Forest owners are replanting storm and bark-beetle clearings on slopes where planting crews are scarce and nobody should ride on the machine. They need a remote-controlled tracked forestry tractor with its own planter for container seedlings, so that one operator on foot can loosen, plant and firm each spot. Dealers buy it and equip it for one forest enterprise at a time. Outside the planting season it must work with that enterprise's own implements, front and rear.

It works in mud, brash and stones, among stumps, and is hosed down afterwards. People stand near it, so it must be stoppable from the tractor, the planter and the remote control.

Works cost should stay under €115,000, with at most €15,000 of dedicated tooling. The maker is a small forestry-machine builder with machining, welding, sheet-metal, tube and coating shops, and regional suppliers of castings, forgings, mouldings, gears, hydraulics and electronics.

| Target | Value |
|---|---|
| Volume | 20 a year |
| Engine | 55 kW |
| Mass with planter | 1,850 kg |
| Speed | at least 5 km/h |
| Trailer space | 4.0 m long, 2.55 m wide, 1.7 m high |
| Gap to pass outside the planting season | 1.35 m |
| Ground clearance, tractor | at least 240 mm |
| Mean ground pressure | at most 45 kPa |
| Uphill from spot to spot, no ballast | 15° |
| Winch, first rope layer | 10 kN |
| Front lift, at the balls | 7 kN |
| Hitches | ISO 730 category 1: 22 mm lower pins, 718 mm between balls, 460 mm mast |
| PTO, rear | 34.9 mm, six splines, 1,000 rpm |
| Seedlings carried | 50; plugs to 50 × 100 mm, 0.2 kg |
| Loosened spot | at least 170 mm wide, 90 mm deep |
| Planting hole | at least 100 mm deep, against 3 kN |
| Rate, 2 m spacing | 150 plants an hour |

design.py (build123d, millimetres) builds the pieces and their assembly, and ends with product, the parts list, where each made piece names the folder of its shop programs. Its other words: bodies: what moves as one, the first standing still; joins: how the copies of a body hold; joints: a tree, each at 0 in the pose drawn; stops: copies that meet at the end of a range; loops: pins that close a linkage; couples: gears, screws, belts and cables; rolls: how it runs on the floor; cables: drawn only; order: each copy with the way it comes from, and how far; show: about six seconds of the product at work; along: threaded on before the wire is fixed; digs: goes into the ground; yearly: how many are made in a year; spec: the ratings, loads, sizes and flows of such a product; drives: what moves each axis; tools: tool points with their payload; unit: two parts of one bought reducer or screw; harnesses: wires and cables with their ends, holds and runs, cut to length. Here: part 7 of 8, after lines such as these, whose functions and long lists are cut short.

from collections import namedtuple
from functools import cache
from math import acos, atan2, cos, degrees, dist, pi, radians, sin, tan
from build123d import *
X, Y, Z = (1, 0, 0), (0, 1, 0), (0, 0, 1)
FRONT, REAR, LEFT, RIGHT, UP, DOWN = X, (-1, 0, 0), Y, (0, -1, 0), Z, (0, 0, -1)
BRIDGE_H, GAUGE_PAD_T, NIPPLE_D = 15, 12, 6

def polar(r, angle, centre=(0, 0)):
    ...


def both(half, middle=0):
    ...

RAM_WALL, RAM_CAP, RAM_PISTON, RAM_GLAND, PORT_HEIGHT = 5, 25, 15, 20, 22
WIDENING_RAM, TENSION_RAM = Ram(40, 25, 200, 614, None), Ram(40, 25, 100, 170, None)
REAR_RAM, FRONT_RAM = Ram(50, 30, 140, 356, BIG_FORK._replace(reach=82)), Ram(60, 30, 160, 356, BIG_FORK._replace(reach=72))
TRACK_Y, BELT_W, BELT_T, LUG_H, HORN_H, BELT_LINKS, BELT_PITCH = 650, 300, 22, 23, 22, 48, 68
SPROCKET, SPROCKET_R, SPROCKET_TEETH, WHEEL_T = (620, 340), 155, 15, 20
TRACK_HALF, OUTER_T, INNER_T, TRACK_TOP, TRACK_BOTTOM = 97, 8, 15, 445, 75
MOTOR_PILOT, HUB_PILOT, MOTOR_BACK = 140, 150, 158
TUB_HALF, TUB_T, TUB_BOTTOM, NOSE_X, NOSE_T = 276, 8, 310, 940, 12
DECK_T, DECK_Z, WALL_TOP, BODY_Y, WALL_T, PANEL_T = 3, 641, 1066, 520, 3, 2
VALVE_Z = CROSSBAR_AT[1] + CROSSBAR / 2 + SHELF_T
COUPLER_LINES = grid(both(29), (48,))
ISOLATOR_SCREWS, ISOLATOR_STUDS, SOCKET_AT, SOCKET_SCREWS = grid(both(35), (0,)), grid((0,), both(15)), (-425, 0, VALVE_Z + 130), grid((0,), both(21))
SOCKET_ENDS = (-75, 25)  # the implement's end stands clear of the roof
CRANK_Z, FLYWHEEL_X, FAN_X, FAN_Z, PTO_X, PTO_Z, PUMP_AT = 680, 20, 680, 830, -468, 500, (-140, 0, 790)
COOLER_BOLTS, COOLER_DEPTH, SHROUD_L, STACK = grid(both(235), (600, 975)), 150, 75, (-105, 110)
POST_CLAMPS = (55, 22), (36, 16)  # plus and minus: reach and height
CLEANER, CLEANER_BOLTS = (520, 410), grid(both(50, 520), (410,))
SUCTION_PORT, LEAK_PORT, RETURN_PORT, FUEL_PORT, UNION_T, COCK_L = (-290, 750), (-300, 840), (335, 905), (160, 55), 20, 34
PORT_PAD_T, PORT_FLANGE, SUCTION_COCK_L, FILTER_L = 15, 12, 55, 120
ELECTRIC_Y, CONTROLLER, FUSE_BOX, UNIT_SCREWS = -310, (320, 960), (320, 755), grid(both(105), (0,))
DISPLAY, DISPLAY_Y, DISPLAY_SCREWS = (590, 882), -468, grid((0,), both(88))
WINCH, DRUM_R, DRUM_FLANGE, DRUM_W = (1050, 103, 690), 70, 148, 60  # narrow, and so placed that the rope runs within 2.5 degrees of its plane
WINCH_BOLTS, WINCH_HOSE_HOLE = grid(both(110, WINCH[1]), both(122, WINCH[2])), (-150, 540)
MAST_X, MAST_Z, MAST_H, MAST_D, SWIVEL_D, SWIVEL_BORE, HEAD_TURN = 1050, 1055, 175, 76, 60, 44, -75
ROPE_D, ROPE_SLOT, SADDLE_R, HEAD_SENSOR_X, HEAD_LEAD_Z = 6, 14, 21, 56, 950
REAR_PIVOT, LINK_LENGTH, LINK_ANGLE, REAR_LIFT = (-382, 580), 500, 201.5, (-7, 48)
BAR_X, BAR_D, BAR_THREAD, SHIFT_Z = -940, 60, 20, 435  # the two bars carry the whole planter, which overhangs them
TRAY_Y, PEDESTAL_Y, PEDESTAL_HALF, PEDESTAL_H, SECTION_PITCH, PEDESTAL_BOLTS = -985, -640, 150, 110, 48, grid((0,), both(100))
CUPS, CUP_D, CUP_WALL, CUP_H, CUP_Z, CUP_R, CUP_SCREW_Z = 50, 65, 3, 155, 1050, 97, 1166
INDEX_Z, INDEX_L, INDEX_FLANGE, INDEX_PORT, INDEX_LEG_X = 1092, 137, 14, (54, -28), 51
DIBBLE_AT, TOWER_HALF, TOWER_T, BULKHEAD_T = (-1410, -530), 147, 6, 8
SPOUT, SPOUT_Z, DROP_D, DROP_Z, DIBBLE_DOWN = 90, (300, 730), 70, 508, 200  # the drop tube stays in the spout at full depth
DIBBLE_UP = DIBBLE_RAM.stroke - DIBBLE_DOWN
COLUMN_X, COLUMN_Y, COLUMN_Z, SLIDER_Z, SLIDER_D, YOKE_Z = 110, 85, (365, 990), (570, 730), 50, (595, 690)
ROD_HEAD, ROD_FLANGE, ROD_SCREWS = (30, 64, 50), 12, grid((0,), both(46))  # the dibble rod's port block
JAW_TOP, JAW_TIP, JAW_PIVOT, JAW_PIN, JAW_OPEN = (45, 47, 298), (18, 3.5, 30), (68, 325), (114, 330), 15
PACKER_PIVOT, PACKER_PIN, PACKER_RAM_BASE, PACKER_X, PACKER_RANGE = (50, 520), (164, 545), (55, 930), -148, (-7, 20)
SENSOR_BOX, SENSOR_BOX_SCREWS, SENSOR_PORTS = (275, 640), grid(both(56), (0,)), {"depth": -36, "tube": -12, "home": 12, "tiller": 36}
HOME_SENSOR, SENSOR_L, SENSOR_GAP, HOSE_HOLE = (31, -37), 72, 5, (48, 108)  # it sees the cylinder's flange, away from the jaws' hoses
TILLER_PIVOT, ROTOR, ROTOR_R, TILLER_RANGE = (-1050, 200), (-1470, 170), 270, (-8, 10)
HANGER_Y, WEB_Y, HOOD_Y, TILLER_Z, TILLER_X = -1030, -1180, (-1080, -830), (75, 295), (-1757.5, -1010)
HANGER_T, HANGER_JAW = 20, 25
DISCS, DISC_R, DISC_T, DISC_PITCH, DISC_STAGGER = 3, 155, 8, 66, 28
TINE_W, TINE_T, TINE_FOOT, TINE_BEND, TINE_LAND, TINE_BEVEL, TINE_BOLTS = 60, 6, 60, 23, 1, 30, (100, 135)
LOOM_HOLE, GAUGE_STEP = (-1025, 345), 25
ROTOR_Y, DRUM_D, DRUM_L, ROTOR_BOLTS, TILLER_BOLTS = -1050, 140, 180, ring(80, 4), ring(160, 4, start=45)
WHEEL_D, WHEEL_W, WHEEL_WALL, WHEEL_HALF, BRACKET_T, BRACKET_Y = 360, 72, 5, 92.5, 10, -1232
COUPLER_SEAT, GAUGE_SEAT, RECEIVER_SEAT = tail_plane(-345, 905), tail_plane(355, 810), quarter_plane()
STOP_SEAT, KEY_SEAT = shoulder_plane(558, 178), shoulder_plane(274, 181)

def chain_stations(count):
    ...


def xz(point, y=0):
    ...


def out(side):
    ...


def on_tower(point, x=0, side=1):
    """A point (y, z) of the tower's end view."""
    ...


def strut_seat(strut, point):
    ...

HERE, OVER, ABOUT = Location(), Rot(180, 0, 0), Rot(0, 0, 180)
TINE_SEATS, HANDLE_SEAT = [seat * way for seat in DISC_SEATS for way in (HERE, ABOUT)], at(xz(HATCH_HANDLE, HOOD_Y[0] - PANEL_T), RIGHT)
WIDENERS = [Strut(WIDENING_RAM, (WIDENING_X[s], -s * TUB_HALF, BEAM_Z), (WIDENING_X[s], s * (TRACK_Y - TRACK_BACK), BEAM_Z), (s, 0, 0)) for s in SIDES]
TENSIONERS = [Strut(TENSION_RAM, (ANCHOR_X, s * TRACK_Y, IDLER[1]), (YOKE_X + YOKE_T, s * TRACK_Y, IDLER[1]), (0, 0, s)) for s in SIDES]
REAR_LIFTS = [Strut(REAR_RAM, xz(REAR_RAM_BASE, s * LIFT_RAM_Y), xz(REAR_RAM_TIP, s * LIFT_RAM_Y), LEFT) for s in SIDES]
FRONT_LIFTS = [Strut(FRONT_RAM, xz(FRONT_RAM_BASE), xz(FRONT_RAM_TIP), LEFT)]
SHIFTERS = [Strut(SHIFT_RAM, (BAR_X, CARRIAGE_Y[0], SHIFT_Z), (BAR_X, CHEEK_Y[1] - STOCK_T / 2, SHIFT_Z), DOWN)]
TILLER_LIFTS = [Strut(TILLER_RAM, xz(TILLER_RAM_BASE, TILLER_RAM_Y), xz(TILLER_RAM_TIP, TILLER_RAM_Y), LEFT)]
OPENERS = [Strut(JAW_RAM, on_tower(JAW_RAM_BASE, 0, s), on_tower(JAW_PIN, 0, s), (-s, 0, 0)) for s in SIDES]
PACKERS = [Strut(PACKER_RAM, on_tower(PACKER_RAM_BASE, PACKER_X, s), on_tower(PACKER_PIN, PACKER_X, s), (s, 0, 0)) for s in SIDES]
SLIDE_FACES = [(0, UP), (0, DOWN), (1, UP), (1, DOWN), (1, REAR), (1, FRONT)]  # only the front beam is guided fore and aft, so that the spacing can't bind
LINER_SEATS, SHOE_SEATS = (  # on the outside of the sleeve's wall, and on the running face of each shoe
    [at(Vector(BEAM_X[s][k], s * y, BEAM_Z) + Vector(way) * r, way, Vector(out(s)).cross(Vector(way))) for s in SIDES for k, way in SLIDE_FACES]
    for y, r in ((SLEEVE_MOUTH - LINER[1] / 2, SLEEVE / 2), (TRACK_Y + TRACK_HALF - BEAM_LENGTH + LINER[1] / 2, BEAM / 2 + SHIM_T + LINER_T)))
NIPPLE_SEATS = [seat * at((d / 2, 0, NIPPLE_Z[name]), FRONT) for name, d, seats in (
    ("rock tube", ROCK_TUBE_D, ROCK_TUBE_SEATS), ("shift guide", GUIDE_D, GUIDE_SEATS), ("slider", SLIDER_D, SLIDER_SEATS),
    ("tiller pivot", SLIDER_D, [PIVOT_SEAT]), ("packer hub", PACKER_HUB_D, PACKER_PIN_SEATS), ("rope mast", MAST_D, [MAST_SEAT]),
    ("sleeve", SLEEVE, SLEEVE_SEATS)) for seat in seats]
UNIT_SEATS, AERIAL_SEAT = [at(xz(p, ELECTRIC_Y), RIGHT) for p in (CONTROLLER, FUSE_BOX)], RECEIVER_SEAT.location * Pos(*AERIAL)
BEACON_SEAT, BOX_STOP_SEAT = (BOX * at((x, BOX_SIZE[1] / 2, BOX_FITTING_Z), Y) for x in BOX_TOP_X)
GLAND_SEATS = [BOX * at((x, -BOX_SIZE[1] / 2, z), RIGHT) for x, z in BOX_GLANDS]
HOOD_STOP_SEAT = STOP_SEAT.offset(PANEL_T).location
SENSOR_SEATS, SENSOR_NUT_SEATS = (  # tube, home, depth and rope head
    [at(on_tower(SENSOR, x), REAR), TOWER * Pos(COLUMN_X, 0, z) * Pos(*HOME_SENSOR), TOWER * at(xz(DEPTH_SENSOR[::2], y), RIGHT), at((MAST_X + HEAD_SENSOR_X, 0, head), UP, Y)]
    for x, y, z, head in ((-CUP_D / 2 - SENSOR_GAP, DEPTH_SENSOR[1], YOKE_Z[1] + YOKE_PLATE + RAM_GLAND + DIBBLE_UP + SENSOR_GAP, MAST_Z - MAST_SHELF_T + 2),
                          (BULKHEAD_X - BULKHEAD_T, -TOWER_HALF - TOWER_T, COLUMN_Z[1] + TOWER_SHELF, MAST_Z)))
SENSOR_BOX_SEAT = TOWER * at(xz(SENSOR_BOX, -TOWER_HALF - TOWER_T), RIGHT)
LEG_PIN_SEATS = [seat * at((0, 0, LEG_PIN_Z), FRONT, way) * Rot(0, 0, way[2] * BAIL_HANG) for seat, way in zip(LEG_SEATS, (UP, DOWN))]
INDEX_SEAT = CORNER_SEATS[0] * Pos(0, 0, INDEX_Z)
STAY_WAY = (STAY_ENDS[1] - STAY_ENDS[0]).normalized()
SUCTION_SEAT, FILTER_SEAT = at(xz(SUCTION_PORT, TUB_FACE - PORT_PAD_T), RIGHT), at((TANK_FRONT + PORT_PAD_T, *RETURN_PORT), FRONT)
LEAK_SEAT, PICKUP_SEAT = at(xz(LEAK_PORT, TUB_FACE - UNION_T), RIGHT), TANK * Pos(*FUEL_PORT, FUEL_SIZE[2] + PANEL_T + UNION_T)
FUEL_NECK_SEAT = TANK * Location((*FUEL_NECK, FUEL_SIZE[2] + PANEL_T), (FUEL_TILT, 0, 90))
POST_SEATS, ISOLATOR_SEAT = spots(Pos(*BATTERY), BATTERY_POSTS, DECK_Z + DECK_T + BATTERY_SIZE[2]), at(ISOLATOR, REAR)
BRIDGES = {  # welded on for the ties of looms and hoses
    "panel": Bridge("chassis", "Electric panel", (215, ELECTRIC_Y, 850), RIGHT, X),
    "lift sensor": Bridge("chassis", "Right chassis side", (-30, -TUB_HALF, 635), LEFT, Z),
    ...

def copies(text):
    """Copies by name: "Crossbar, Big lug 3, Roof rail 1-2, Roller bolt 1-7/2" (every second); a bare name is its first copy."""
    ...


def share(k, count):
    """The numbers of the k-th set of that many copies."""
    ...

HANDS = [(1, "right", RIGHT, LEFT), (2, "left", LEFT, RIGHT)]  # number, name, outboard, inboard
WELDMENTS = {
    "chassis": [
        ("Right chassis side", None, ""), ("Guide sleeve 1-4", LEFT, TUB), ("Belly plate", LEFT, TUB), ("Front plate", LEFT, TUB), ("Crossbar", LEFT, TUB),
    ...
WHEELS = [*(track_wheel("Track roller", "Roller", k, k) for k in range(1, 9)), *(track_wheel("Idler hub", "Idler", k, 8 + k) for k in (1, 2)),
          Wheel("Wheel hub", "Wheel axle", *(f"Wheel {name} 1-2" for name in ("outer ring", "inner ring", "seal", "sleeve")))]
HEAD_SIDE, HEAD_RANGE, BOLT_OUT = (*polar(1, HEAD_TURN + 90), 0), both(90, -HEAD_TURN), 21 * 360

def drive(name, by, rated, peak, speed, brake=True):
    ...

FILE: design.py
# Cylinders are rated at 160 bar, and peak at 200. Their sections' valves hold the packers to 50 bar and the dibble to 40.
# Each tensioner has its own valves, which fill it to 65 bar and let it give way at 200.
# A packer that strikes something gives way at 65 bar. The front lift pulls, and is rated with its arms level.
DRIVES = [
    *(d for k, side, *_ in HANDS for d in (
        drive(f"{side} drive", f"Travel motor {k}, Travel hub {k}", 1400, 2000, 590),
        drive(f"{side} widening", f"Widening barrel {k}, Widening rod {k}", 20000, 25000, 30),  # outward; it draws in with 12 kN
        drive(f"{side} tensioner", f"Tension barrel {k}, Tension rod {k}", 8000, 25000, 10),
        drive(f"{side} jaw", f"Jaw barrel {k}, Jaw rod {k}", 230, 290, 60),
        drive(f"{side} packer", f"Packer barrel {k}, Packer rod {k}", 430, 540, 40))),
    drive("rear lift", "Rear lift barrel, Rear lift rod", 7650, 9600, 16),  # this is what the two cylinders give together
    drive("front lift", "Front lift barrel, Front lift rod", 3500, 4400, 25),
    drive("PTO", "Engine, Crankshaft", 525, 650, 6000, False), drive("fan", "Engine, Fan", 10, 20, 15600, False),
    drive("winch", "Winch, Winch drum", 730, 910, 150), drive("side shift", "Shift barrel, Shift rod", 12000, 15000, 250),
    drive("carousel", "Index motor, Index shaft", 80, 100, 90, False), drive("dibble", "Dibble rod, Dibble barrel", 3000, 4000, 400),
    drive("tiller lift", "Tiller barrel, Tiller rod", 3200, 4000, 20), drive("rotor", "Tiller motor, Tiller hub", 400, 500, 1800, False),
]


# ---- Order of assembly
LIFTED, AHEAD, ASTERN = (0, 0, 1200), (1200, 0, 0), (-1200, 0, 0)


def put(text, way=None, travel=None, **more):
    return {"put": copies(text), **({"from": way, "travel": travel or 1500} if way else {}), **more}


def screw(text, way, travel=45):
    return put(text, way, travel)


def guide(text, *moves):
    """Brought in by several straight moves, which are listed from its place outward."""
    return put(text, path=list(moves))


def group(name, *steps):
    return {"group": name, "steps": list(steps)}


def weldment(name, *steps):
    return group(name, *(put(row[0], row[1], *row[3:]) for row in WELDMENTS[name]), *steps)


def back(way):
    return tuple(-v for v in way)


def pin_in(pin, number, way, travel=75, *further):
    return [guide(f"{pin} {number}", Vector(way) * travel, *further), guide(f"{pin} nut {number}", Vector(way) * (-20 if pin == "Small pin" else -28), *further)]


def panel_fit(device, nut, way):
    return [screw(device, way), screw(f"Panel nut {nut}", back(way), 33)]


def bearings(k, way):
    wheel = WHEELS[k - 1]
    near, far = ([{"put": [copies(part)[n] for part in parts], "from": side, "travel": 60} for parts in ((wheel.inner, wheel.outer), (wheel.seal,), (wheel.sleeve,))]
                 for n, side in enumerate((way, back(way))))
    return [far[0], put(wheel.axle, way, 220), *near, *far[1:]]


def nipples(*numbers):
    return [screw(f"Grease nipple {k}", Plane(NIPPLE_SEATS[k - 1]).z_dir, 20) for k in numbers]


def shaft_in(shaft, k):
    return [put(shaft, RIGHT), *(screw(f"Shaft {part} {n}", way, 40) for n, way in ((2 * k - 1, RIGHT), (2 * k, LEFT)) for part in ("cap", "bolt"))]


def track_steps(k, side, outboard, inboard):
    rollers, pads = range(4 * k - 3, 4 * k + 1), [(n, way) for n, (_, way) in enumerate(SLIDE_FACES, 6 * k - 5)]
    return [
        group(f"{side} final drive", put(f"Travel motor {k}, Travel hub {k}"), put(f"Track sprocket {k}", outboard), screw(f"Sprocket screw {share(k, 6)}", outboard, 130)),
        *(group(f"roller {n}", put(f"Track roller {n}"), *bearings(n, LEFT)) for n in rollers),
        weldment(f"{side} idler", *bearings(8 + k, LEFT)),
        weldment(f"{side} fork", put(f"Tension barrel {k}, Tension rod {k}", FRONT), screw(f"Tension bolt {2 * k - 1}", REAR), put(f"@{side} idler", REAR),
                 screw(f"Fork screw {2 * k - 1}", LEFT), screw(f"Fork screw {2 * k}", RIGHT)),
        weldment(f"{side} track frame", put(f"@{side} fork", REAR), screw(f"Tension bolt {2 * k}", FRONT),
                 guide(f"@{side} final drive", Vector(outboard) * (MOTOR_BACK - TRACK_HALF + 2), AHEAD), screw(f"Travel motor bolt {share(k, 6)}", inboard, 90),
                 *(put(f"@roller {n}", DOWN) for n in rollers), screw(f"Roller bolt {8 * k - 7}-{8 * k}/2", LEFT), screw(f"Roller bolt {8 * k - 6}-{8 * k}/2", RIGHT),
                 *(screw(text, way) for n, way in ((2 * k - 1, RIGHT), (2 * k, LEFT)) for text in (f"Idler cover {n}", f"Idler cover bolt {share(n, 3)}")),
                 put(f"Tensioner cover {k}, {side.title()} skirt", outboard),
                 screw(f"Track cover bolt {share(k, 9)}, Skirt bolt {share(k, 3)}, Track plate bolt {share(k, 4)}", outboard),
                 *(screw(text, way) for n, way in pads for text in (f"Slide shim {n + len(LINER_SEATS)}", f"Beam shoe {n}", f"Shoe screw {share(n, 2)}"))),
        put(f"@{side} track frame", outboard),
        *(guide(text, *first, Vector(outboard) * 100, AHEAD if way == UP else back(LIFTED))
          for n, way in pads for text, *first in ((f"Slide shim {n}",), (f"Sleeve liner {n}",), (f"Liner screw {share(n, 2)}", Vector(way) * 20))),
        *nipples(9 + 2 * k, 10 + 2 * k), guide(f"Widening bolt {2 * k}", Vector(outboard) * 70, LIFTED),
        put(f"Rubber track {k}", in_place="wound"),  # it is endless, and is levered on from the side with the idler pushed in
    ]


def tube_screws():
    """Each screw from inside its tube, a row or a corner at a time."""
    rows = {}
    for k, (_, way) in enumerate(chain_stations(CUPS), 1):
        rows.setdefault(tuple(round(v, 4) + 0 for v in way), []).append(k)
    return [screw(", ".join(f"Tube screw {k}" for k in row), way, 20) for way, row in rows.items()]


PLANTER_STEPS = [
    *(weldment(name) for name in ("right jaw", "left jaw", "packer bracket", "drive sprocket", "drive cover", "wheel arm", "leg 1", "leg 2", "leg 3")),
    weldment("rotor", *(put(f"Tine {k}", Plane(seat).x_dir) for k, seat in enumerate(TINE_SEATS, 1)), screw("Tine bolt 1-12", LEFT, 32), screw("Tine nut 1-12", RIGHT, 20)),
    group("hatch", put("Hood hatch"), put("Hatch handle", RIGHT), screw("Handle screw 1-2", RIGHT), screw("Handle nut 1-2", LEFT)),
    *(weldment(f"{side} packer", *nipples(7 + k)) for k, side, *_ in HANDS), *(weldment(f"corner cover {k}") for k in (1, 2, 3)),
    weldment("dibble", *nipples(5, 6), screw("Pivot bush 7-9/2", DOWN), screw("Pivot bush 8-10/2", UP), put("Dibble barrel, Dibble rod", UP), screw("Dibble bolt 1-2", UP),
             *(s for k, side, outboard, _ in HANDS for s in (put(f"@{side} jaw", outboard), *pin_in("Small pin", 10 + k, REAR), put(f"Jaw barrel {k}, Jaw rod {k}", outboard))),
             *pin_in("Small pin", "3-6", REAR)),
    weldment("headstock", *nipples(3, 4), screw("Shift bush 1-2", RIGHT, 70), screw("Shift bush 3-4", LEFT, 70), put("Shift barrel, Shift rod", RIGHT), screw("Shift bolt 1", LEFT),
             put("Shift bar 1-2", RIGHT)),
    weldment("gauge wheel", *bearings(11, FRONT)),
    weldment("tiller", *nipples(7), screw("Pivot bush 5", RIGHT), screw("Pivot bush 6", LEFT), put("@gauge wheel", REAR), screw("Wheel bolt 1", FRONT), put("@wheel arm", REAR),
             screw("Plate bolt 5-6", RIGHT), screw("Wheel bolt 2", REAR), put("Tiller motor, Tiller hub", RIGHT), screw("Tiller motor bolt 1-4", RIGHT),
             guide("@rotor", (0, DISC_T, 0), (0, 0, -1200)), screw("Flange bolt 5-8", LEFT, 250), put("@hatch", RIGHT), screw("Panel screw 10-14", RIGHT), screw("Panel screw 15-16", UP)),
    group("stay", put("Stay"), screw("Rod end 1", -STAY_WAY), screw("Rod end 2", STAY_WAY)),
    group("control box", put("Control box"), *panel_fit("Beacon", 3, UP), *panel_fit("Stop button 2", 4, UP), screw("Gland 1-5", DOWN), screw("Gland nut 1-5", UP, 15),
          put("Planter board", REAR), screw("Board screw 1-4", REAR, 120)),
    weldment("carriage", put("@headstock", FRONT), screw("Bar bolt 1-2, Shift bolt 2", RIGHT), screw("Bar bolt 3-4", LEFT),
             put("@right packer", DOWN), put("@left packer", DOWN), guide("Packer pin 1-2", (160, 0, 0), (0, 0, -600)), screw("Packer pin nut 1-2", REAR),
             put("@dibble", DOWN), put("Dibble column 1-2", DOWN), screw("Column bolt 1-2, Rod screw 1-2", UP), put("Bottom shelf", DOWN), screw("Column bolt 3-4", DOWN),
             screw("Bracket bolt 5-6", RIGHT), screw("Bracket bolt 7-8", LEFT), put("@packer bracket", REAR, 300), guide("Bracket bolt 9-14", (-150, 0, 0), LIFTED), screw("Plate bolt 1-4", REAR),
             *(guide(f"Packer barrel {k}, Packer rod {k}", Vector(outboard) * 45, ASTERN) for k, _, outboard, _ in HANDS),
             *(s for k, _, outboard, _ in HANDS for s in pin_in("Small pin", share(3 + k, 2), REAR, 75, Vector(outboard) * 130, ASTERN)),
             put("@tiller", DOWN), *shaft_in("Tiller shaft", 3), put("Tiller barrel, Tiller rod", (-0.6, 0, 0.8), 150), *pin_in("Small pin", "1-2", LEFT),
             *(screw(f"{part} {k}", way, 70) for k, way in ((1, REAR), (2, UP), (3, RIGHT)) for part in ("Proximity sensor", "Sensor nut")),
             screw("Sensor box", RIGHT), screw("Sensor box screw 1-2", RIGHT),
             put("Rim half 1-2", UP), *(screw(f"Rim screw {share(k, 4)}", way, 15) for k, way in enumerate((REAR, FRONT, RIGHT, LEFT), 1)),
             *(screw(f"Rim screw {share(9 + k, 2)}", (*polar(1, 90 * k - 45), 0), 15) for k in range(4)),
             guide("Index motor, Index shaft", (0, 0, -200), (0, -600, 0)), guide("Flange screw 9-10", (0, 0, -200), (0, -600, 0)),
             put("@drive sprocket", UP), put("Sprocket cap", UP), screw("Bracket bolt 15", UP),
             put("Sprocket spacer 1-3", UP), *(put(f"Sprocket race {k}, Corner sprocket {k}", UP) for k in (1, 2, 3)),
             put("Chain", in_place="wound"),  # and closed with its joining link
             put(f"Seedling tube 1-{CUPS}", UP), *tube_screws(), *(put(f"@corner cover {k}", UP) for k in (1, 2, 3)), screw("Post bolt 1-3", DOWN, 90),
             put("@drive cover", UP), guide("Panel screw 17-18", (-15, 0, 0), (0, 0, -30), (-330, 250, 0), LIFTED), put("Planter valves", UP), screw("Mounting bolt 7-8", DOWN),
             guide("@control box", (-40, 0, 0), (0, -600, 0)), screw("Unit screw 9-12", FRONT, 200), screw("Front stay spacer, Rear stay spacer", RIGHT), put("@stay", RIGHT),
             screw("Front stay bolt, Rear stay bolt", RIGHT, 100), screw("Lock nut 2-3", LEFT, 28),
             put("@leg 1", DOWN), screw("Leg pin 1", FRONT, 90), put("@leg 2", DOWN), screw("Leg pin 2", LEFT, 90),
             *(screw(f"Pin bail {k}", Plane(seat).y_dir) for k, seat in enumerate(LEG_PIN_SEATS, 1)), put("@leg 3", DOWN), screw("Stand pin", REAR, 90)),
]

ORDER = [
    weldment("chassis"), put("@chassis"),
    *(s for k, _, outboard, inboard in HANDS for s in (put(f"Widening barrel {k}, Widening rod {k}", outboard), screw(f"Widening bolt {2 * k - 1}", inboard))),
    put("Front lift barrel, Front lift rod", UP), *pin_in("Big pin", 5, LEFT, 75, LIFTED),
    weldment("front arms", *nipples(2), screw("Pivot bush 3", RIGHT), screw("Pivot bush 4", LEFT)), put("@front arms", FRONT), *shaft_in("Hitch shaft 2", 2),
    *pin_in("Big pin", 6, LEFT, 75, LIFTED),
    *(s for k, _, _, inboard in HANDS for s in (put(f"Rear lift barrel {k}, Rear lift rod {k}", REAR), *pin_in("Big pin", 2 * k - 1, inboard))),
    put("Carrier valves", UP), guide("Mounting bolt 5-6", (0, 0, -30), (300, 0, 0), LIFTED), screw("Isolator", REAR, 70), screw("Socket screw 1-2", REAR),
    put("Implement socket", UP), screw("Socket screw 3-4", UP), put("Coupling plate", REAR), screw("Panel screw 7-9", REAR),
    put("Engine mount 1-4", UP), *(guide(f"Mount bolt {k}-4/2", (0, 0, -30), Vector(inboard) * 150, LIFTED) for k, _, _, inboard in HANDS),
    put("Cooler", UP), screw("Foot bolt 5-8", FRONT),
    guide("Engine, Fan, Crankshaft", (-40, 0, 0), LIFTED), screw("Engine bolt 1-4", UP), guide("Gearbox, PTO shaft, Input shaft", ASTERN),
    *(s for k, _, outboard, _ in HANDS for s in (
        guide(f"Bell bolt {6 * k - 5}", (-40, 0, 0), Vector(outboard) * 108, ASTERN), guide(f"Bell bolt {6 * k}", (-40, 0, 0), Vector(outboard) * 115 + (0, 0, 50), ASTERN),
        guide(f"Bell bolt {6 * k - 4}-{6 * k - 1}", (-40, 0, 0), Vector(outboard) * 30, ASTERN))),
    weldment("cradle", put("Engine mount 5-6", UP), screw("Mount bolt 5-6", DOWN)), guide("@cradle", (-200, 0, 0), (0, 0, 38), ASTERN),
    screw("Foot bolt 1-4", DOWN), screw("Engine bolt 5-6", UP), screw("Side bolt 1", RIGHT), screw("Side bolt 2", LEFT),
    put("Pump group", REAR), screw("Pump screw 1-2", REAR),
    guide("Suction cock, Tank cock", (0, -45, 0), ASTERN), guide("Flange screw 1-4", (0, -80, 0), ASTERN),
    weldment("rear arms", *nipples(1), screw("Pivot bush 1", RIGHT), screw("Pivot bush 2", LEFT)),
    guide("@rear arms", (0, 0, 10), ASTERN), *shaft_in("Hitch shaft 1", 1),  # over the flange of the PTO
    *(s for k, _, _, inboard in HANDS for s in pin_in("Big pin", 2 * k, inboard, 75, (-90, 0, 0), Vector(inboard) * 45 + (0, 0, -20), ASTERN)),
    put("PTO shield", REAR), screw("Mounting bolt 1-4", REAR), put("PTO cap", REAR),
    screw("Drain plug", DOWN), put("Access gasket", UP), put("Access cover", UP), screw("Access bolt 1-6", UP),
    put("Level gauge", GAUGE_SEAT.z_dir), screw("Gauge screw 1-2", GAUGE_SEAT.z_dir),
    put("Receiver", -RECEIVER_SEAT.z_dir, 100), screw("Bracket bolt 3-4", RECEIVER_SEAT.z_dir),
    screw("Aerial", RECEIVER_SEAT.z_dir), screw("Aerial nut", -RECEIVER_SEAT.z_dir),
    weldment("rear door", put("Door leaf 1, Fixed leaf 1", RIGHT), put("Door leaf 2, Fixed leaf 2", RIGHT)),
    put("@rear door", RIGHT), screw("Hinge screw 1-4", RIGHT), guide("Latch case, Latch slide", (0, 12, 0), (150, 0, 0), LIFTED), screw("Latch screw 1-2", RIGHT),
    weldment("fuel tank", screw("Filler cap 2", Plane(FUEL_NECK_SEAT).z_dir), put("Fuel pickup", UP)), put("@fuel tank", UP), screw("Deck bolt 1-4", UP),
    put("Battery", UP), put("Plus terminal, Minus terminal", UP),
    group("battery clamp", put("Battery clamp"), put("Battery pad 1-2", DOWN)), put("@battery clamp", UP), screw("Deck bolt 5-6", UP),
    screw("Deck nut 1-6", DOWN), put("Return filter", FRONT, 200), screw("Flange screw 5-8", FRONT, 200), put("Air cleaner", UP), screw("Bracket bolt 1-2", DOWN),
    put("Controller, Fuse box, Display", RIGHT), screw("Unit screw 1-6", RIGHT),
    *(s for hand in HANDS for s in track_steps(*hand)),
    guide("Winch, Winch drum", (10, 0, 0), (0, -30, -60), AHEAD), screw("Flange bolt 1-4", FRONT),
    weldment("hood", put("Roof grille", UP), screw("Grille screw 1-2", UP), screw("Grille nut 1-2", DOWN), put("Tray", UP), screw("Tray screw 1-2", UP),
             put("Extinguisher", UP), screw("Unit screw 7-8", UP), screw("Stop guard", STOP_SEAT.z_dir),
             *panel_fit("Stop button 1", 1, STOP_SEAT.z_dir), *panel_fit("Key switch", 2, KEY_SEAT.z_dir),
             put("Gas spring barrel, Gas spring rod", DOWN), screw("Spring screw 1", RIGHT)),
    put("@hood", UP), *(s for k, _, _, inboard in HANDS for s in pin_in("Hood pin", k, inboard)), guide("Spring screw 2", (0, -30, 0), (0, 0, -100), ASTERN),
    screw("Hood bolt 1-2", FRONT), screw("Filler cap 1", UP),
    guide("Multi-coupler", COUPLER_SEAT.z_dir * 20, (-600, -150, 0)), screw("Coupler screw 1-2", COUPLER_SEAT.z_dir),
    weldment("rope head", put("Sheave hub, Sheave", (*polar(0.5, HEAD_TURN), -0.87), 250), screw("Sheave bolt", back(HEAD_SIDE), 80), screw("Lock nut", HEAD_SIDE)),
    group("collar", put("Swivel collar"), screw("Collar screw", (*polar(1, HEAD_TURN), 0))),  # the screw is tightened last, with the head turned forward
    *nipples(10), put("@rope head", UP), guide("@collar", (0, 0, -25), AHEAD), put("Rope hook", FRONT),
    screw("Proximity sensor 4", UP, 20), screw("Sensor nut 4", UP, 62),
    group("front door", put("Front door"), put("Door leaf 3, Fixed leaf 3", RIGHT), put("Door leaf 4, Fixed leaf 4", RIGHT)),
    put("@front door", RIGHT), screw("Hinge screw 5-8, Panel screw 1-2", RIGHT),
    weldment("vent panel"), put("@vent panel", LEFT), screw("Panel screw 3-6", LEFT),
    *PLANTER_STEPS, put("@carriage", REAR), *(s for k, _, outboard, _ in HANDS for s in pin_in("Link pin", k, outboard, 90)),
    put("Top link", (-0.4, 0, 0.9)), *pin_in("Top pin", "1-2", LEFT, 95, (-120, 0, 0), LIFTED), put("Box lid", REAR, 100), screw("Lid screw 1-4", REAR), put("Transmitter, First aid case", UP),
]


# ---- Hoses and wiring
# Supply: battery 12 V 74 Ah, with a slow 400 A fuse on its post, through the isolator to the starter (530 A for 30 s at most), the alternator (95 A)
# and the fuse box (60 A). There each load has its own fuse:
#   CONTROL_12V, DISPLAY_12V, RADIO_12V and KEY_12V, 5 A each
#   ENGINE_12V, PUMP_12V and VALVE_12V, 5 A each, and PLANTER_12V, 7.5 A, behind two force-guided relays in series
#   +12V_VALVES, 5 A, on the planter board: planter valves; the board also feeds sensors and beacon
# Emergency stop: two channels run from pulsed test outputs of the safety controller through the hood's button, the planter's button and
# the receiver's relays, and back. They cross the hitch in a cable of their own; without an implement, the socket's cap closes them.
# If one opens or is shorted, the controller drops both relays, which stops the engine and every drive; it reads them back before a restart.
# The CAN bus is one twisted pair, with 120 ohm in the display and on the planter board or in the socket's cap.
# The planting cycle runs on proximity sensors (tube, dibble home, dibble deep enough) and stroke sensors (side shift, tiller, rear lift);
# jaws and packers run to the ends of their strokes. The tiller floats on its gauge wheel, so that its stroke tells the height of the ground:
# the rear lift follows it, to carry the packers clear during the shift and to set the planting depth after it.
# Oil: tank, cock, work pump, carrier valves, cooler, filter, tank. The carrier's valves work widening, hitches and winch, and feed the
# planter's valves through the multi-coupler. Each travel pump has a closed circuit with its motor, shifts its gear, takes back its leak oil
# and reads its encoder; that circuit also fills the tensioner. Through solenoid valves on the pumps, their charge pressure closes the
# PTO's clutch and lifts the travel brakes.
# Without power the spools centre, the holding valves shut, the clutch opens and the spring brakes close.


def end(copy, point, way, row=None, by="fitting", **more):
    if row is None:
        row = Y if abs(Vector(way).normalized().X) > 0.7 else X
    return {"on": copies(copy)[0], "by": by, "at": point, "out": way, "row": row, **more}


def under(seat, depth, copy, by, **more):
    """An end on the back of a part that sits in a panel."""
    seat = seat if isinstance(seat, Plane) else Plane(seat)
    return end(copy, seat.origin - seat.z_dir * depth, -seat.z_dir, seat.x_dir, by, **more)


def ram_port(copy, strut, side=0, **more):
    """On top of a cylinder's port block, or on one of its sides."""
    seat, top = Plane(strut_seat(strut, strut.base) * Rot(0, 0, 90 if strut.ram is FRONT_RAM else 0)), strut.ram.bore / 2 + RAM_WALL + PORT_HEIGHT
    along = (strut.ram.fork.reach - 10 if strut.ram.fork else 0) + RAM_CAP + 20
    return end(copy, seat.from_local_coords((top - 10 * abs(side), 12 * side, along)), seat.y_dir * side if side else seat.x_dir, seat.z_dir, **more)


def carrier_port(y):
    return end("Carrier valves", (-300, y, 1050), FRONT, Z)


def planter_port(section, z=890, row=Z, way=REAR):
    k = ("shift", "tiller motor", "tiller lift", "index", "packers", "jaws", "dibble").index(section) - 3
    return end("Planter valves", (BAR_X + 45 * way[0], PEDESTAL_Y + SECTION_PITCH * k, z), way, row)


def outlet(copy, seat, length):
    return under(seat * OVER, length, copy, "fitting")


def cooler_port(y, z):
    return end("Cooler", (NOSE_X - NOSE_T - COOLER_DEPTH, y, z), REAR)


def battery_post(k):
    reach, height = POST_CLAMPS[k]
    return end(("Plus terminal", "Minus terminal")[k], (POST_SEATS[k] * Pos(0, -reach, height / 2 + 1)).position, RIGHT, by="screw")


def isolator_stud(k):
    return end("Isolator", (ISOLATOR_SEAT * Pos(*ISOLATOR_STUDS[k], -49)).position, LEFT, FRONT, "ring M10")


def board_socket(ref, **more):
    return {"board": "Planter board-1", "ref": ref, "keyed": f"coding pegs {ref}", **more}


def tie(name, bundle):
    bridge = BRIDGES[name]
    return {"tie": f"Tie bridge-{list(BRIDGES).index(name) + 1}", "at": Vector(bridge.at) + Vector(bridge.up) * (BRIDGE_H + bundle / 2), "along": bridge.along}


def breakout(point, along=X):
    return {"at": point, "along": along}


def covered(cover, *runs):
    return [{"via": run, "cover": cover} if cover else run for run in runs]


def loom(name, after, ends, holds, runs, **conductors):
    return {"name": name, "after": copies(after)[0], "ends": ends, "holds": holds, "runs": runs, **conductors}

def line(name, after, a, way, b, cover=None, **conductors):
    """From one end to another; `way` lists cut lengths, points and ties in turn."""
    holds = {f"tie {k}": stop for k, stop in enumerate(way) if isinstance(stop, dict)}
    via = [f"tie {k}" if isinstance(stop, dict) else stop for k, stop in enumerate(way)]
    return loom(name, after, {"a": a, "b": b}, holds, covered(cover, ["a", *via, "b"]), **conductors)


PORT_PITCH = {8: 20, 11: 24, 17: 34, 24: 44}  # by the hose's diameter: room for its nut beside the next


def hoses(name, after, count, d, a, way, b, cover=None, kind="hydraulic hose"):
    a, b = ({"pitch": PORT_PITCH.get(d, d + 6), **port} for port in (a, b))
    return line(name, after, a, way, b, cover, cables=[{"kind": f"black {kind}", "d": d, "from": "a", "to": "b"} for _ in range(count)])


CAN_PAIR = (("CANH", 3, "yellow"), ("CANL", 4, "green"))


def bus_cable(a, b, supply):
    cores = [(supply, 1, "red", 3), ("GND", 2, "black", 3), *((*core, 0.1) for core in CAN_PAIR)]
    return {"kind": "4x1 flex cable with a twisted pair", "d": 8, "from": a, "to": b, "cores": [[net, str(pin), str(pin), *more] for net, pin, *more in cores]}


def can_cable(a, b):
    return {"kind": "2x0.5 twisted pair flex cable, 120 ohm", "d": 5, "from": a, "to": b,
            "cores": [[net, str(pin + 2 * (a != CAN_NODES[0])), str(pin), colour, 0.1] for net, pin, colour in CAN_PAIR]}


def stop_channel(n, colour):
    links = (("OUT", f"safety.{2 * n - 1}", f"stop.{2 * n - 1}"), ("A", f"stop.{2 * n}", f"implement.{2 * n + 3}"),
             ("B", f"implement.{2 * n + 4}", f"receiver.{2 * n + 5}"), ("IN", f"receiver.{2 * n + 6}", f"safety.{2 * n}"))
    return [[f"STOP{n}_{leg}", a, b, f"0.75 mm2 {colour} flex", 0.1] for leg, a, b in links]


def sensor_cable(a, b, signal, pins="123", d=5, supply="+12V"):
    return {"kind": f"3x{0.75 if d > 5 else 0.34} flex cable", "d": d, "from": a, "to": b,
            "cores": [[*core, 0.1] for core in zip((supply, signal, "GND"), "143", pins, ("brown", "black", "blue"))]}


def proximity_plug(k, **more):
    return under(SENSOR_SEATS[k - 1] * OVER, SENSOR_L, f"Proximity sensor {k}", "M12 4", **more)


def sensor_lead(name, plug, way):
    """From a sensor of the planter to its port on the sensor box."""
    port = under(SENSOR_BOX_SEAT * Pos(SENSOR_PORTS[name], 0) * OVER, 22, "Sensor box", "M12 4", keyed=f"label {name}")
    return line(f"{name.title()} sensor lead", "Unit screw 9", {**plug, "keyed": f"label {name} sensor"}, way, port, cables=[sensor_cable("a", "b", f"{name.upper()}_IN", "143")])


def side_lines(k, side, s):
    name, motor_y = side.title(), s * (TRACK_Y - 136)

    def motor_port(x, z, **more):
        return end(f"Travel motor {k}", (SPROCKET[0] + x, s * (TRACK_Y - MOTOR_BACK), SPROCKET[1] + z), out(-s), **more)

    return [
        hoses(f"{name} travel hoses", f"Rubber track {k}", 2, 17, end("Pump group", (-235, s * 58, 805), out(s), Z),
              [760, (-120, s * 235, 790), (120, s * 245, 690), tie(f"{side} travel", 36), 590, (500, s * 215, 468), (610, s * 290, 395)], motor_port(0, 46), "spiral"),
        hoses(f"{name} leak, gear and brake hoses", f"Rubber track {k}", 3, 11, end("Pump group", (-236, s * 58, 748), out(s)),
              [750, (-130, s * 205, 720), (40, s * 240, 670), (180, s * 245, 635), tie(f"{side} service", 26), 635, (490, s * 165, 455), (550, s * 200, 385), (590, s * 290, 360)], motor_port(-24, 14), "spiral"),
        line(f"{name} encoder cable", f"Rubber track {k}", motor_port(42, 18, by="M12 4"),
             [565, (650, s * 290, 385), (520, s * 250, 470), tie(f"{side} encoder", 10), 820, (130, s * 215, 665), (-130, s * 215, 760), (-300, s * 160, 830)],
             end("Pump group", (-335, s * 58, 830), out(s), by="Deutsch 3", keyed=f"label {side}"), "spiral", cables=[sensor_cable("a", "b", f"SPEED_{k}", d=8)]),
        hoses(f"{name} tensioner hose", f"Rubber track {k}", 1, 11, end(f"Travel motor {k}", xz(polar(MOTOR_PILOT / 2, 205, SPROCKET), motor_y), xz(polar(1, 205)), Y),
              [550, (400, motor_y, 270), (155, motor_y, 265)],
              ram_port(f"Tension barrel {k}", TENSIONERS[k - 1])),
        hoses(f"{name} widening hoses", POWER_PACK, 2, 11, carrier_port(-s * 170), [(880, 940)[k - 1], (-240, -s * 215, 950), (-100, -s * 250, 640), (60, -s * 240, 480)],
              ram_port(f"Widening barrel {k}", WIDENERS[k - 1])),
        hoses(f"{name} lift hoses", POWER_PACK, 2, 11, carrier_port(s * 130), [640, (-240, s * 135, 960), (-150, s * 175, 660)],
              ram_port(f"Rear lift barrel {k}", REAR_LIFTS[k - 1])),
        hoses(f"{name} jaw hoses", PLANTER, 2, 8, planter_port("jaws", 890 + 15 * s, Y),
              [(700, 690)[k - 1], on_tower((70, 800), 320, s), tie(f"{side} jaw", 16), 320, on_tower((HOSE_HOLE[1], 690), HOSE_HOLE[0], s), on_tower((HOSE_HOLE[1], 590), HOSE_HOLE[0], s),
               on_tower((100, 520), HOSE_HOLE[0] + 5, s)], ram_port(f"Jaw barrel {k}", OPENERS[k - 1], -s)),
        hoses(f"{name} packer hoses", PLANTER, 2, 11, planter_port("packers", 890 + 15 * s, Y), [(670, 775)[k - 1], on_tower((175, 870), 215, s), on_tower((185, 850), -60, s)],
              ram_port(f"Packer barrel {k}", PACKERS[k - 1])),
    ]


CAN_NODES = ("display", "fuses", "controller", "engine", "pumps", "receiver", "valves", "implement")  # in on pins 3 and 4, out on 5 and 6
FEEDS = [("CONTROL", "fuses", 1, "controller", "red"), ("DISPLAY", "fuses", 7, "display", "red"), ("RADIO", "relays", 3, "receiver", "red"),
         ("ENGINE", "relays", 1, "engine", "orange"), ("PUMP", "relays", 5, "pumps", "orange"), ("VALVE", "relays", 7, "valves", "orange"),
         ("PLANTER", "relays", 9, "implement", "orange")]  # each with its GND on the next pin
STARTER, POWER_PACK, PLANTER = (130, 210, 790), "Flange screw", "Mounting bolt 7"
CARRIER_LOOM = loom(
    "Carrier loom", "Unit screw",
    {**{name: end("Fuse box", (x, ELECTRIC_Y - 60, FUSE_BOX[1]), RIGHT, by="Deutsch 12", keyed=f"key {key}")
        for name, x, key in zip(("relays", "fuses"), both(30, FUSE_BOX[0]), "BA")},
     **{name: end("Controller", (x, ELECTRIC_Y - 50, CONTROLLER[1]), RIGHT, by="Deutsch 12", keyed=f"key {key}")
        for name, x, key in zip(("controller", "safety"), both(30, CONTROLLER[0]), "CD")},
     "display": end("Display", (DISPLAY[0] - 50, DISPLAY_Y - 22, DISPLAY[1]), REAR, Z, "Deutsch 4"), "engine": end("Engine", (225, -165, 860), RIGHT, by="Deutsch 6"),
     "pumps": end("Pump group", (-245, 0, 900), UP, by="Deutsch 6", keyed="key A"), "valves": end("Carrier valves", (-320, -200, 1125), RIGHT, by="Deutsch 6", keyed="key B"),
     "implement": end("Implement socket", Vector(SOCKET_AT) + (SOCKET_ENDS[1], 0, 15), FRONT, by="Deutsch 8", keyed="key C"),
     "receiver": under(RECEIVER_SEAT, WALL_T + 40, "Receiver", "Deutsch 12"), "lift": ram_port("Rear lift barrel 1", REAR_LIFTS[0], -1, by="Deutsch 3"),
     "stop": under(HOOD_STOP_SEAT, 34, "Stop button 1", "Deutsch 4"), "key": under(KEY_SEAT, 34, "Key switch", "Deutsch 3"), "head": {**proximity_plug(4, exit=RIGHT), "row": X}},
    {"panel": tie("panel", 24), "side": tie("lift sensor", 5), "bay": breakout((40, -262, 850)), "tail": breakout((-200, -255, 900)),
     **{name: tie(name, 7) for name in ("mast", "nose", "hinge", "rail 1", "rail 2", "rail 3")}},
    covered("braid", ["fuses", 285, (320, -460, 790), "panel"], ["relays", 240, (290, -445, 800), "panel"], ["controller", 245, (285, -440, 920), "panel"],
            ["safety", 285, (325, -450, 920), "panel"], ["display", 405, (400, -470, 860), "panel"], ["panel", 200, (145, -295, 850), "bay"],
            ["head", 315, (1040, -90, 1075), (1000, -110, 990), "mast"], ["mast", 595, (NOSE_X, -265, HEAD_LEAD_Z), (820, -266, 930), (790, -340, 740), "nose"],
            ["nose", 660, (520, -420, 720), (400, -420, 850), "panel"], ["engine", 230, (200, -240, 860), "bay"],
            ["tail", 255, "hinge"], ["hinge", 365, (-520, -235, 980), (-510, -228, 1090), "rail 1"], ["rail 1", 305, "rail 2"], ["rail 2", 305, "rail 3"],
            ["rail 3", 240, (260, -290, 1130), "key"], ["rail 3", 465, (450, -290, 1130), "stop"],
            ["bay", 245, (-25, -262, 800), "side"], ["side", 175, (-60, -262, 530), "lift"],
            ["bay", 255, (-100, -262, 880), "tail"], ["tail", 315, (-245, -90, 975), "pumps"],
            ["tail", 295, (-300, -275, 1040), "valves"], ["tail", 285, (-315, -330, 880), "receiver"],
            ["tail", 540, (-270, -235, 1000), (-275, -150, 1150), (-290, -30, 1165), "implement"]),
    cables=[*map(can_cable, CAN_NODES, CAN_NODES[1:]), sensor_cable("head", "safety", "AHEAD_IN", ("8", "9", "10"), supply="SENSOR_12V")],
    wires=[
        *(wire for net, plug, pin, node, colour in FEEDS for wire in ([f"{net}_12V", f"{plug}.{pin}", f"{node}.1", f"1.5 mm2 {colour}", 3],
                                                                      ["GND", f"{plug}.{pin + 1}", f"{node}.2", "1.5 mm2 black", 3])),
        *stop_channel(1, "violet"), *stop_channel(2, "pink"),
        *([net, f"safety.{pin}", f"fuses.{pin + 5}", "0.75 mm2 blue", 0.3] for pin, net in enumerate(("RELAY_1", "RELAY_2", "RELAYS_OPEN"), 5)),
        ["KEY_12V", "fuses.9", "key.1", "1.5 mm2 red flex", 2], ["RUN", "key.2", "controller.7", "1 mm2 grey flex", 0.1],
        ["START", "key.3", "controller.8", "1 mm2 white flex", 0.1],
        *([net, f"lift.{pin}", f"controller.{pin + 8}", f"0.5 mm2 {colour} flex", 0.1]
          for pin, (net, colour) in enumerate((("SENSOR_12V", "brown"), ("LIFT_IN", "white"), ("GND", "blue")), 1))])
SENSOR_CORES = zip(("+12V", "TUBE_IN", "HOME_IN", "DEPTH_IN", "TILLER_IN", "GND"), ("brown", "white", "green", "yellow", "grey", "blue"))
STOP_CORES = zip(("STOP1_A", "STOP1_B", "STOP2_A", "STOP2_B"), ("brown", "black", "grey", "blue"))
PLANTER_LOOM = loom(
    "Planter loom", "Unit screw 9",
    {"carrier": end("Implement socket", Vector(SOCKET_AT) + (SOCKET_ENDS[0], 0, 15), REAR, by="Deutsch 8", after="Top pin nut-1", keyed="key D"),
     "valves": end("Planter valves", (BAR_X - 35, PEDESTAL_Y - 3 * SECTION_PITCH, 960), REAR, by="Deutsch 4"),
     "sensors": end("Sensor box", (SENSOR_BOX_SEAT * Pos(63, 0, 9)).position, FRONT, Z, "mould"), "shift": ram_port("Shift barrel", SHIFTERS[0], 1, by="M12 4", exit=REAR),
     "stop": under(BOX_STOP_SEAT, 34, "Stop button 2", "Deutsch 4", fitted_in_place=True), **{f"J{k}": board_socket(f"J{k}", fitted_in_place=True) for k in (1, 2, 3, 4)}},
    {"pedestal": tie("pedestal", 14), "beam": tie("beam", 20), "hanger": tie("hanger", 20), "box": breakout(xz(LOOM_HOLE, HANGER_Y + HANGER_T / 2), Y),
     **{f"gland {k}": {"by": f"Gland-{k}", "at": (seat * Pos(0, 0, 10)).position, "along": Z} for k, seat in enumerate(GLAND_SEATS, 1)}},
    [*covered("spiral", ["carrier", 960, (-670, -30, 1130), (-760, -150, 1040), (-930, -350, 1080), "pedestal"]),
     ["pedestal", 530, (-985, -470, 765), (-1025, -560, 785), (-1020, -780, 795), "beam"], ["valves", 330, (-1065, -815, 900), "beam"],
     ["sensors", 300, (-1030, -730, 700), (-1030, -790, 770), "beam"],
     *covered("spiral", ["beam", 285, (-1015, -910, 590), "hanger"], ["hanger", 195, (-1020, -960, 390), "box"]),
     *(["box", length, f"gland {k}"] for k, length in enumerate((90, 130, 160), 1)), ["shift", 245, (-980, -1165, 370), (-1015, -1175, 315), "gland 4"],
     *([f"gland {k}", 160, socket] for k, socket in enumerate(("J3", "J2", "J1", "J4"), 1)), ["box", 120, "gland 5"], ["gland 5", 275, "stop"]],
    cables=[bus_cable("carrier", "J1", "PLANTER_12V>+12V_IN"), bus_cable("valves", "J2", "+12V_VALVES"), sensor_cable("shift", "J4", "SHIFT_IN", d=8),
            {"kind": "4x1 flex cable", "d": 8, "from": "carrier", "to": "stop",
             "cores": [[net, str(pin + 4), str(pin), colour, 0.1] for pin, (net, colour) in enumerate(STOP_CORES, 1)]},
            {"kind": "6x0.5 flex cable", "d": 8, "from": "sensors", "to": "J3",
             "cores": [[net, str(pin), str(pin), colour, 0.2] for pin, (net, colour) in enumerate(SENSOR_CORES, 1)]}])
CHARGING = 95  # the alternator's full output; half a minute of cranking warms these leads by 9 K, and loses 0.3 V in them
BATTERY_LEADS = loom(  # along the oil tank and under the crossbar, away from the exhaust
    "Battery leads", "Deck bolt 5",
    {"battery": battery_post(0), "in": isolator_stud(0), "out": isolator_stud(1), "starter": end("Engine", STARTER, REAR, by="ring M8")},
    {name: tie(name, 30) for name in ("tank front", "tank rear", "crossbar")},
    covered("sleeve", ["battery", 205, (60, 245, 860), "tank front"], ["starter", 230, (30, 230, 840), "tank front"], ["tank front", 185, "tank rear"],
            ["tank rear", 315, (-380, 225, 915), "crossbar"], ["crossbar", 175, "in"], ["crossbar", 180, "out"]),
    wires=[["BATTERY", "battery.1", "in.1", "70 mm2 red flex", CHARGING], ["MAIN", "out.1", "starter.1", "70 mm2 red flex", CHARGING]])
HARNESSES = [
    CARRIER_LOOM, PLANTER_LOOM, BATTERY_LEADS,
    sensor_lead("tube", proximity_plug(1), [740, (-1600, -745, 1030), (-1530, -735, 900), (-1300, -770, 720)]),
    sensor_lead("home", proximity_plug(2, exit=RIGHT), [360, (-1235, -695, 1020), tie("tower", 5), 270, (-1180, -790, 700)]),
    sensor_lead("depth", proximity_plug(3, exit=UP), [280, (-1250, -790, 590)]),
    sensor_lead("tiller", ram_port("Tiller barrel", TILLER_LIFTS[0], 1, by="M12 4"), [185, (-1100, -825, 680)]),
    line("Earth lead", "Deck bolt 5", battery_post(1), [235, (330, 250, 800)], end("Engine", (340, 150, 680), UP, Y, "ring M8"),
         wires=[["GND", "a.1", "b.1", "70 mm2 black flex", CHARGING]]),
    line("Fuse box feed", "Unit screw", end("Engine", (520, -210, 850), RIGHT, by="screw", pitch=20), [225, (500, -300, 800)],
         end("Fuse box", (FUSE_BOX[0] + 93, ELECTRIC_Y - 35, FUSE_BOX[1]), FRONT, Z, "screw", pitch=20),
         wires=[["MAIN", "a.1", "b.1", "16 mm2 red flex", 30], ["GND", "a.2", "b.2", "16 mm2 black flex", 30]]),
    line("Aerial lead", "Aerial nut", under(AERIAL_SEAT, 12, "Aerial", "lead"), [120, RECEIVER_SEAT.from_local_coords((-10, 125, -50))],
         end("Receiver", RECEIVER_SEAT.from_local_coords((15, 60, -25)), RECEIVER_SEAT.y_dir, RECEIVER_SEAT.x_dir, "SMA"),
         cables=[{"kind": "coax RG174", "d": 2.8, "from": "a", "to": "b"}]),
    line("Beacon leads", "Unit screw 9", under(BEACON_SEAT, 34, "Beacon", "lead", pitch=4), [100], board_socket("J5"),
         wires=[["+12V", "a.1", "b.1", "0.75 mm2 red", 0.3], ["BEACON_LOW", "a.2", "b.2", "0.75 mm2 black", 0.3]]),
    hoses("Suction hose", POWER_PACK, 1, 50, outlet("Suction cock", SUCTION_SEAT, SUCTION_COCK_L), [156], end("Pump group", xz(SUCTION_PORT, 58), LEFT)),
    hoses("Leak hose", POWER_PACK, 1, 20, end("Pump group", (-335, 22, 885), LEFT), [224], outlet("Tank cock", LEAK_SEAT, COCK_L)),
    hoses("Clutch hose", POWER_PACK, 1, 11, end("Pump group", (-310, -58, 748), RIGHT), [270, (-285, -120, 690)], end("Gearbox", (PUMP_AT[0], -95, 630), REAR)),
    hoses("Pressure hose", POWER_PACK, 1, 28, end("Pump group", (-412, -52, 790), RIGHT), [330, (-385, -175, 860)], end("Carrier valves", (-352, -180, VALVE_Z), DOWN)),
    hoses("Return hose", POWER_PACK, 1, 32, end("Carrier valves", (-335, 180, VALVE_Z), DOWN), [1290, (-250, 195, 880), (0, 245, 790), (400, 245, 660)], cooler_port(238, 730)),
    hoses("Cooler hose", "Flange screw 5", 1, 32, cooler_port(238, 930), [675, (520, 262, 915)], outlet("Return filter", FILTER_SEAT, FILTER_L)),
    hoses("Top water hose", POWER_PACK, 1, 32, end("Engine", (560, -150, 975), FRONT), [233], cooler_port(-210, 1005), kind="coolant hose"),
    hoses("Bottom water hose", POWER_PACK, 1, 32, end("Engine", (620, 125, 610), FRONT), [161], cooler_port(150, 615), kind="coolant hose"),
    hoses("Intake hose", "Bracket bolt", 1, 50, end("Air cleaner", (*polar(85, 236, CLEANER), 995), (-0.55, -0.82, 0.15)), [129],
          end("Engine", (400, 236, 1018), (0.55, 0.82, -0.15)), kind="air hose"),
    hoses("Fuel feed and return", "Deck bolt", 2, 12, end("Fuel pickup", (PICKUP_SEAT * Pos(0, 16, COCK_L / 2)).position, LEFT, Z), [430, (150, -245, 1000), (320, -215, 960)],
          end("Engine", (360, -190, 860), UP), kind="fuel hose"),
    hoses("Front lift hoses", POWER_PACK, 2, 11, carrier_port(87), [1180, (-240, 110, 950), (-190, 160, 640), (60, 175, 490), tie("front lift", 22), 305, (590, 145, 410)],
          ram_port("Front lift barrel", FRONT_LIFTS[0])),
    hoses("Winch hoses", "Flange bolt", 2, 11, carrier_port(-87),
          [1315, (-240, -110, 950), (-160, -200, 760), (60, -180, 490), tie("winch", 22), 825, (560, -135, 480), (780, -140, 525), (NOSE_X, *WINCH_HOSE_HOLE), (1000, -120, 630)],
          end("Winch", (NOSE_X + 45, WINCH[1] - 75, WINCH[2]), RIGHT), "sleeve"),
    hoses("Coupler feed", "Coupler screw", 2, 24, end("Carrier valves", (-345, -200, 1075), RIGHT), [430, (-325, -320, 1020), (-350, -345, 900)],
          under(COUPLER_SEAT, 12, "Multi-coupler", "fitting")),
    *(harness for k, side, (_, s, _), _ in HANDS for harness in side_lines(k, side, s)),
    hoses("Planter feed", "Top pin nut", 2, 24, end("Multi-coupler", COUPLER_SEAT.from_local_coords((0, -115, 48)), -COUPLER_SEAT.y_dir, Y, pitch=dist(*COUPLER_LINES)),
          [1300, (-680, -480, 700), (-730, -800, 800), (-830, -1020, 860), (-935, -950, 890)], end("Planter valves", (BAR_X, PEDESTAL_Y - 175, 890), RIGHT), "spiral"),
    hoses("Tiller motor hoses", PLANTER, 2, 24, planter_port("tiller motor"), [1230, (-1200, -830, 900), (-1390, -1120, 790), (-1470, -1250, 450)],
          end("Tiller motor", (ROTOR[0] - 12, WEB_Y - 90, ROTOR[1] + 62), UP), "spiral"),
    hoses("Tiller lift hoses", PLANTER, 2, 11, planter_port("tiller lift"), [510, (-1120, -745, 835), (-1190, -920, 780)], ram_port("Tiller barrel", TILLER_LIFTS[0])),
    hoses("Index hoses", PLANTER, 2, 11, planter_port("index"), [1075, (-1250, -760, 930), (-1520, -810, 880), (-1640, -850, 1000), (-1630, -970, 1080)],
          end("Index motor", (INDEX_SEAT * Pos(*polar(INDEX_PORT[0], 225), INDEX_PORT[1])).position, (*polar(1, 135), 0), (*polar(1, 45), 0))),
    hoses("Dibble hoses", PLANTER, 2, 11, planter_port("dibble"), [350, (-1150, -520, 960)],
          end("Dibble rod", on_tower((0, COLUMN_Z[1] + ROD_HEAD[2] - 16), COLUMN_X + ROD_HEAD[0] / 2), FRONT)),
    hoses("Shift hoses", PLANTER, 2, 11, planter_port("shift", 880, Y, FRONT), [720, (-835, -790, 780), (-835, -920, 570), (-830, -1110, 450)],
          ram_port("Shift barrel", SHIFTERS[0])),
]


def pair(name, value):
    return {f"{side} {name}": value for _, side, *_ in HANDS}


TILLER_OVER_ROW = DIBBLE_AT[1] - ROTOR_Y - DISC_T - ((DISCS - 1) * DISC_PITCH + TINE_FOOT) / 2
SWEEP = {"rear lift": 10, "tiller lift": -5.9}  # the packers ride high, and the tiller hangs down on its wheel
SHOW = [
    {"move": {"rear lift": 25, "dibble": DIBBLE_UP, "tiller lift": 8, "front lift": 60, "winch": -90, **pair("widening", -WIDENING_RAM.stroke)}, "seconds": 1.2},
    {"move": {"roll": 900, "side shift": TILLER_OVER_ROW, "front lift": 0, "winch": 0, "fan": 1800, **pair("widening", 0), **pair("packer", PACKER_RANGE[0])}, "seconds": 1.8},
    {"move": {"rear lift": 0, "rotor": 360}, "seconds": 0.8},
    {"move": {"tiller lift": 0, "rotor": 1440}, "seconds": 0.8, "steady": True},
    {"move": {**SWEEP, "rotor": 2160}, "seconds": 0.6, "steady": True},
    {"move": {"side shift": 0, "gauge wheel": degrees(2 * TILLER_OVER_ROW / WHEEL_D), "carousel": 90, "rotor": 3960}, "seconds": 1.7},
    {"move": {"rear lift": 0, "tiller lift": 0}, "seconds": 0.6},
    {"move": {"dibble": -DIBBLE_DOWN, "tiller lift": TILLER_RANGE[1]}, "seconds": 1},
    {"move": pair("jaw", JAW_OPEN), "seconds": 0.3},
    {"move": {"dibble": DIBBLE_UP}, "seconds": 1},
    {"move": {"rear lift": REAR_LIFT[0]}, "seconds": 0.4},
    {"move": pair("packer", PACKER_RANGE[1]), "seconds": 0.6},
    {"move": pair("packer", PACKER_RANGE[0]), "seconds": 0.5},
    {"move": {"rear lift": 25}, "seconds": 0.8},
    {"move": {"roll": 1500}, "seconds": 1},
    {"move": pair("jaw", 0), "seconds": 0.3},  # only now, clear of the shoot
]
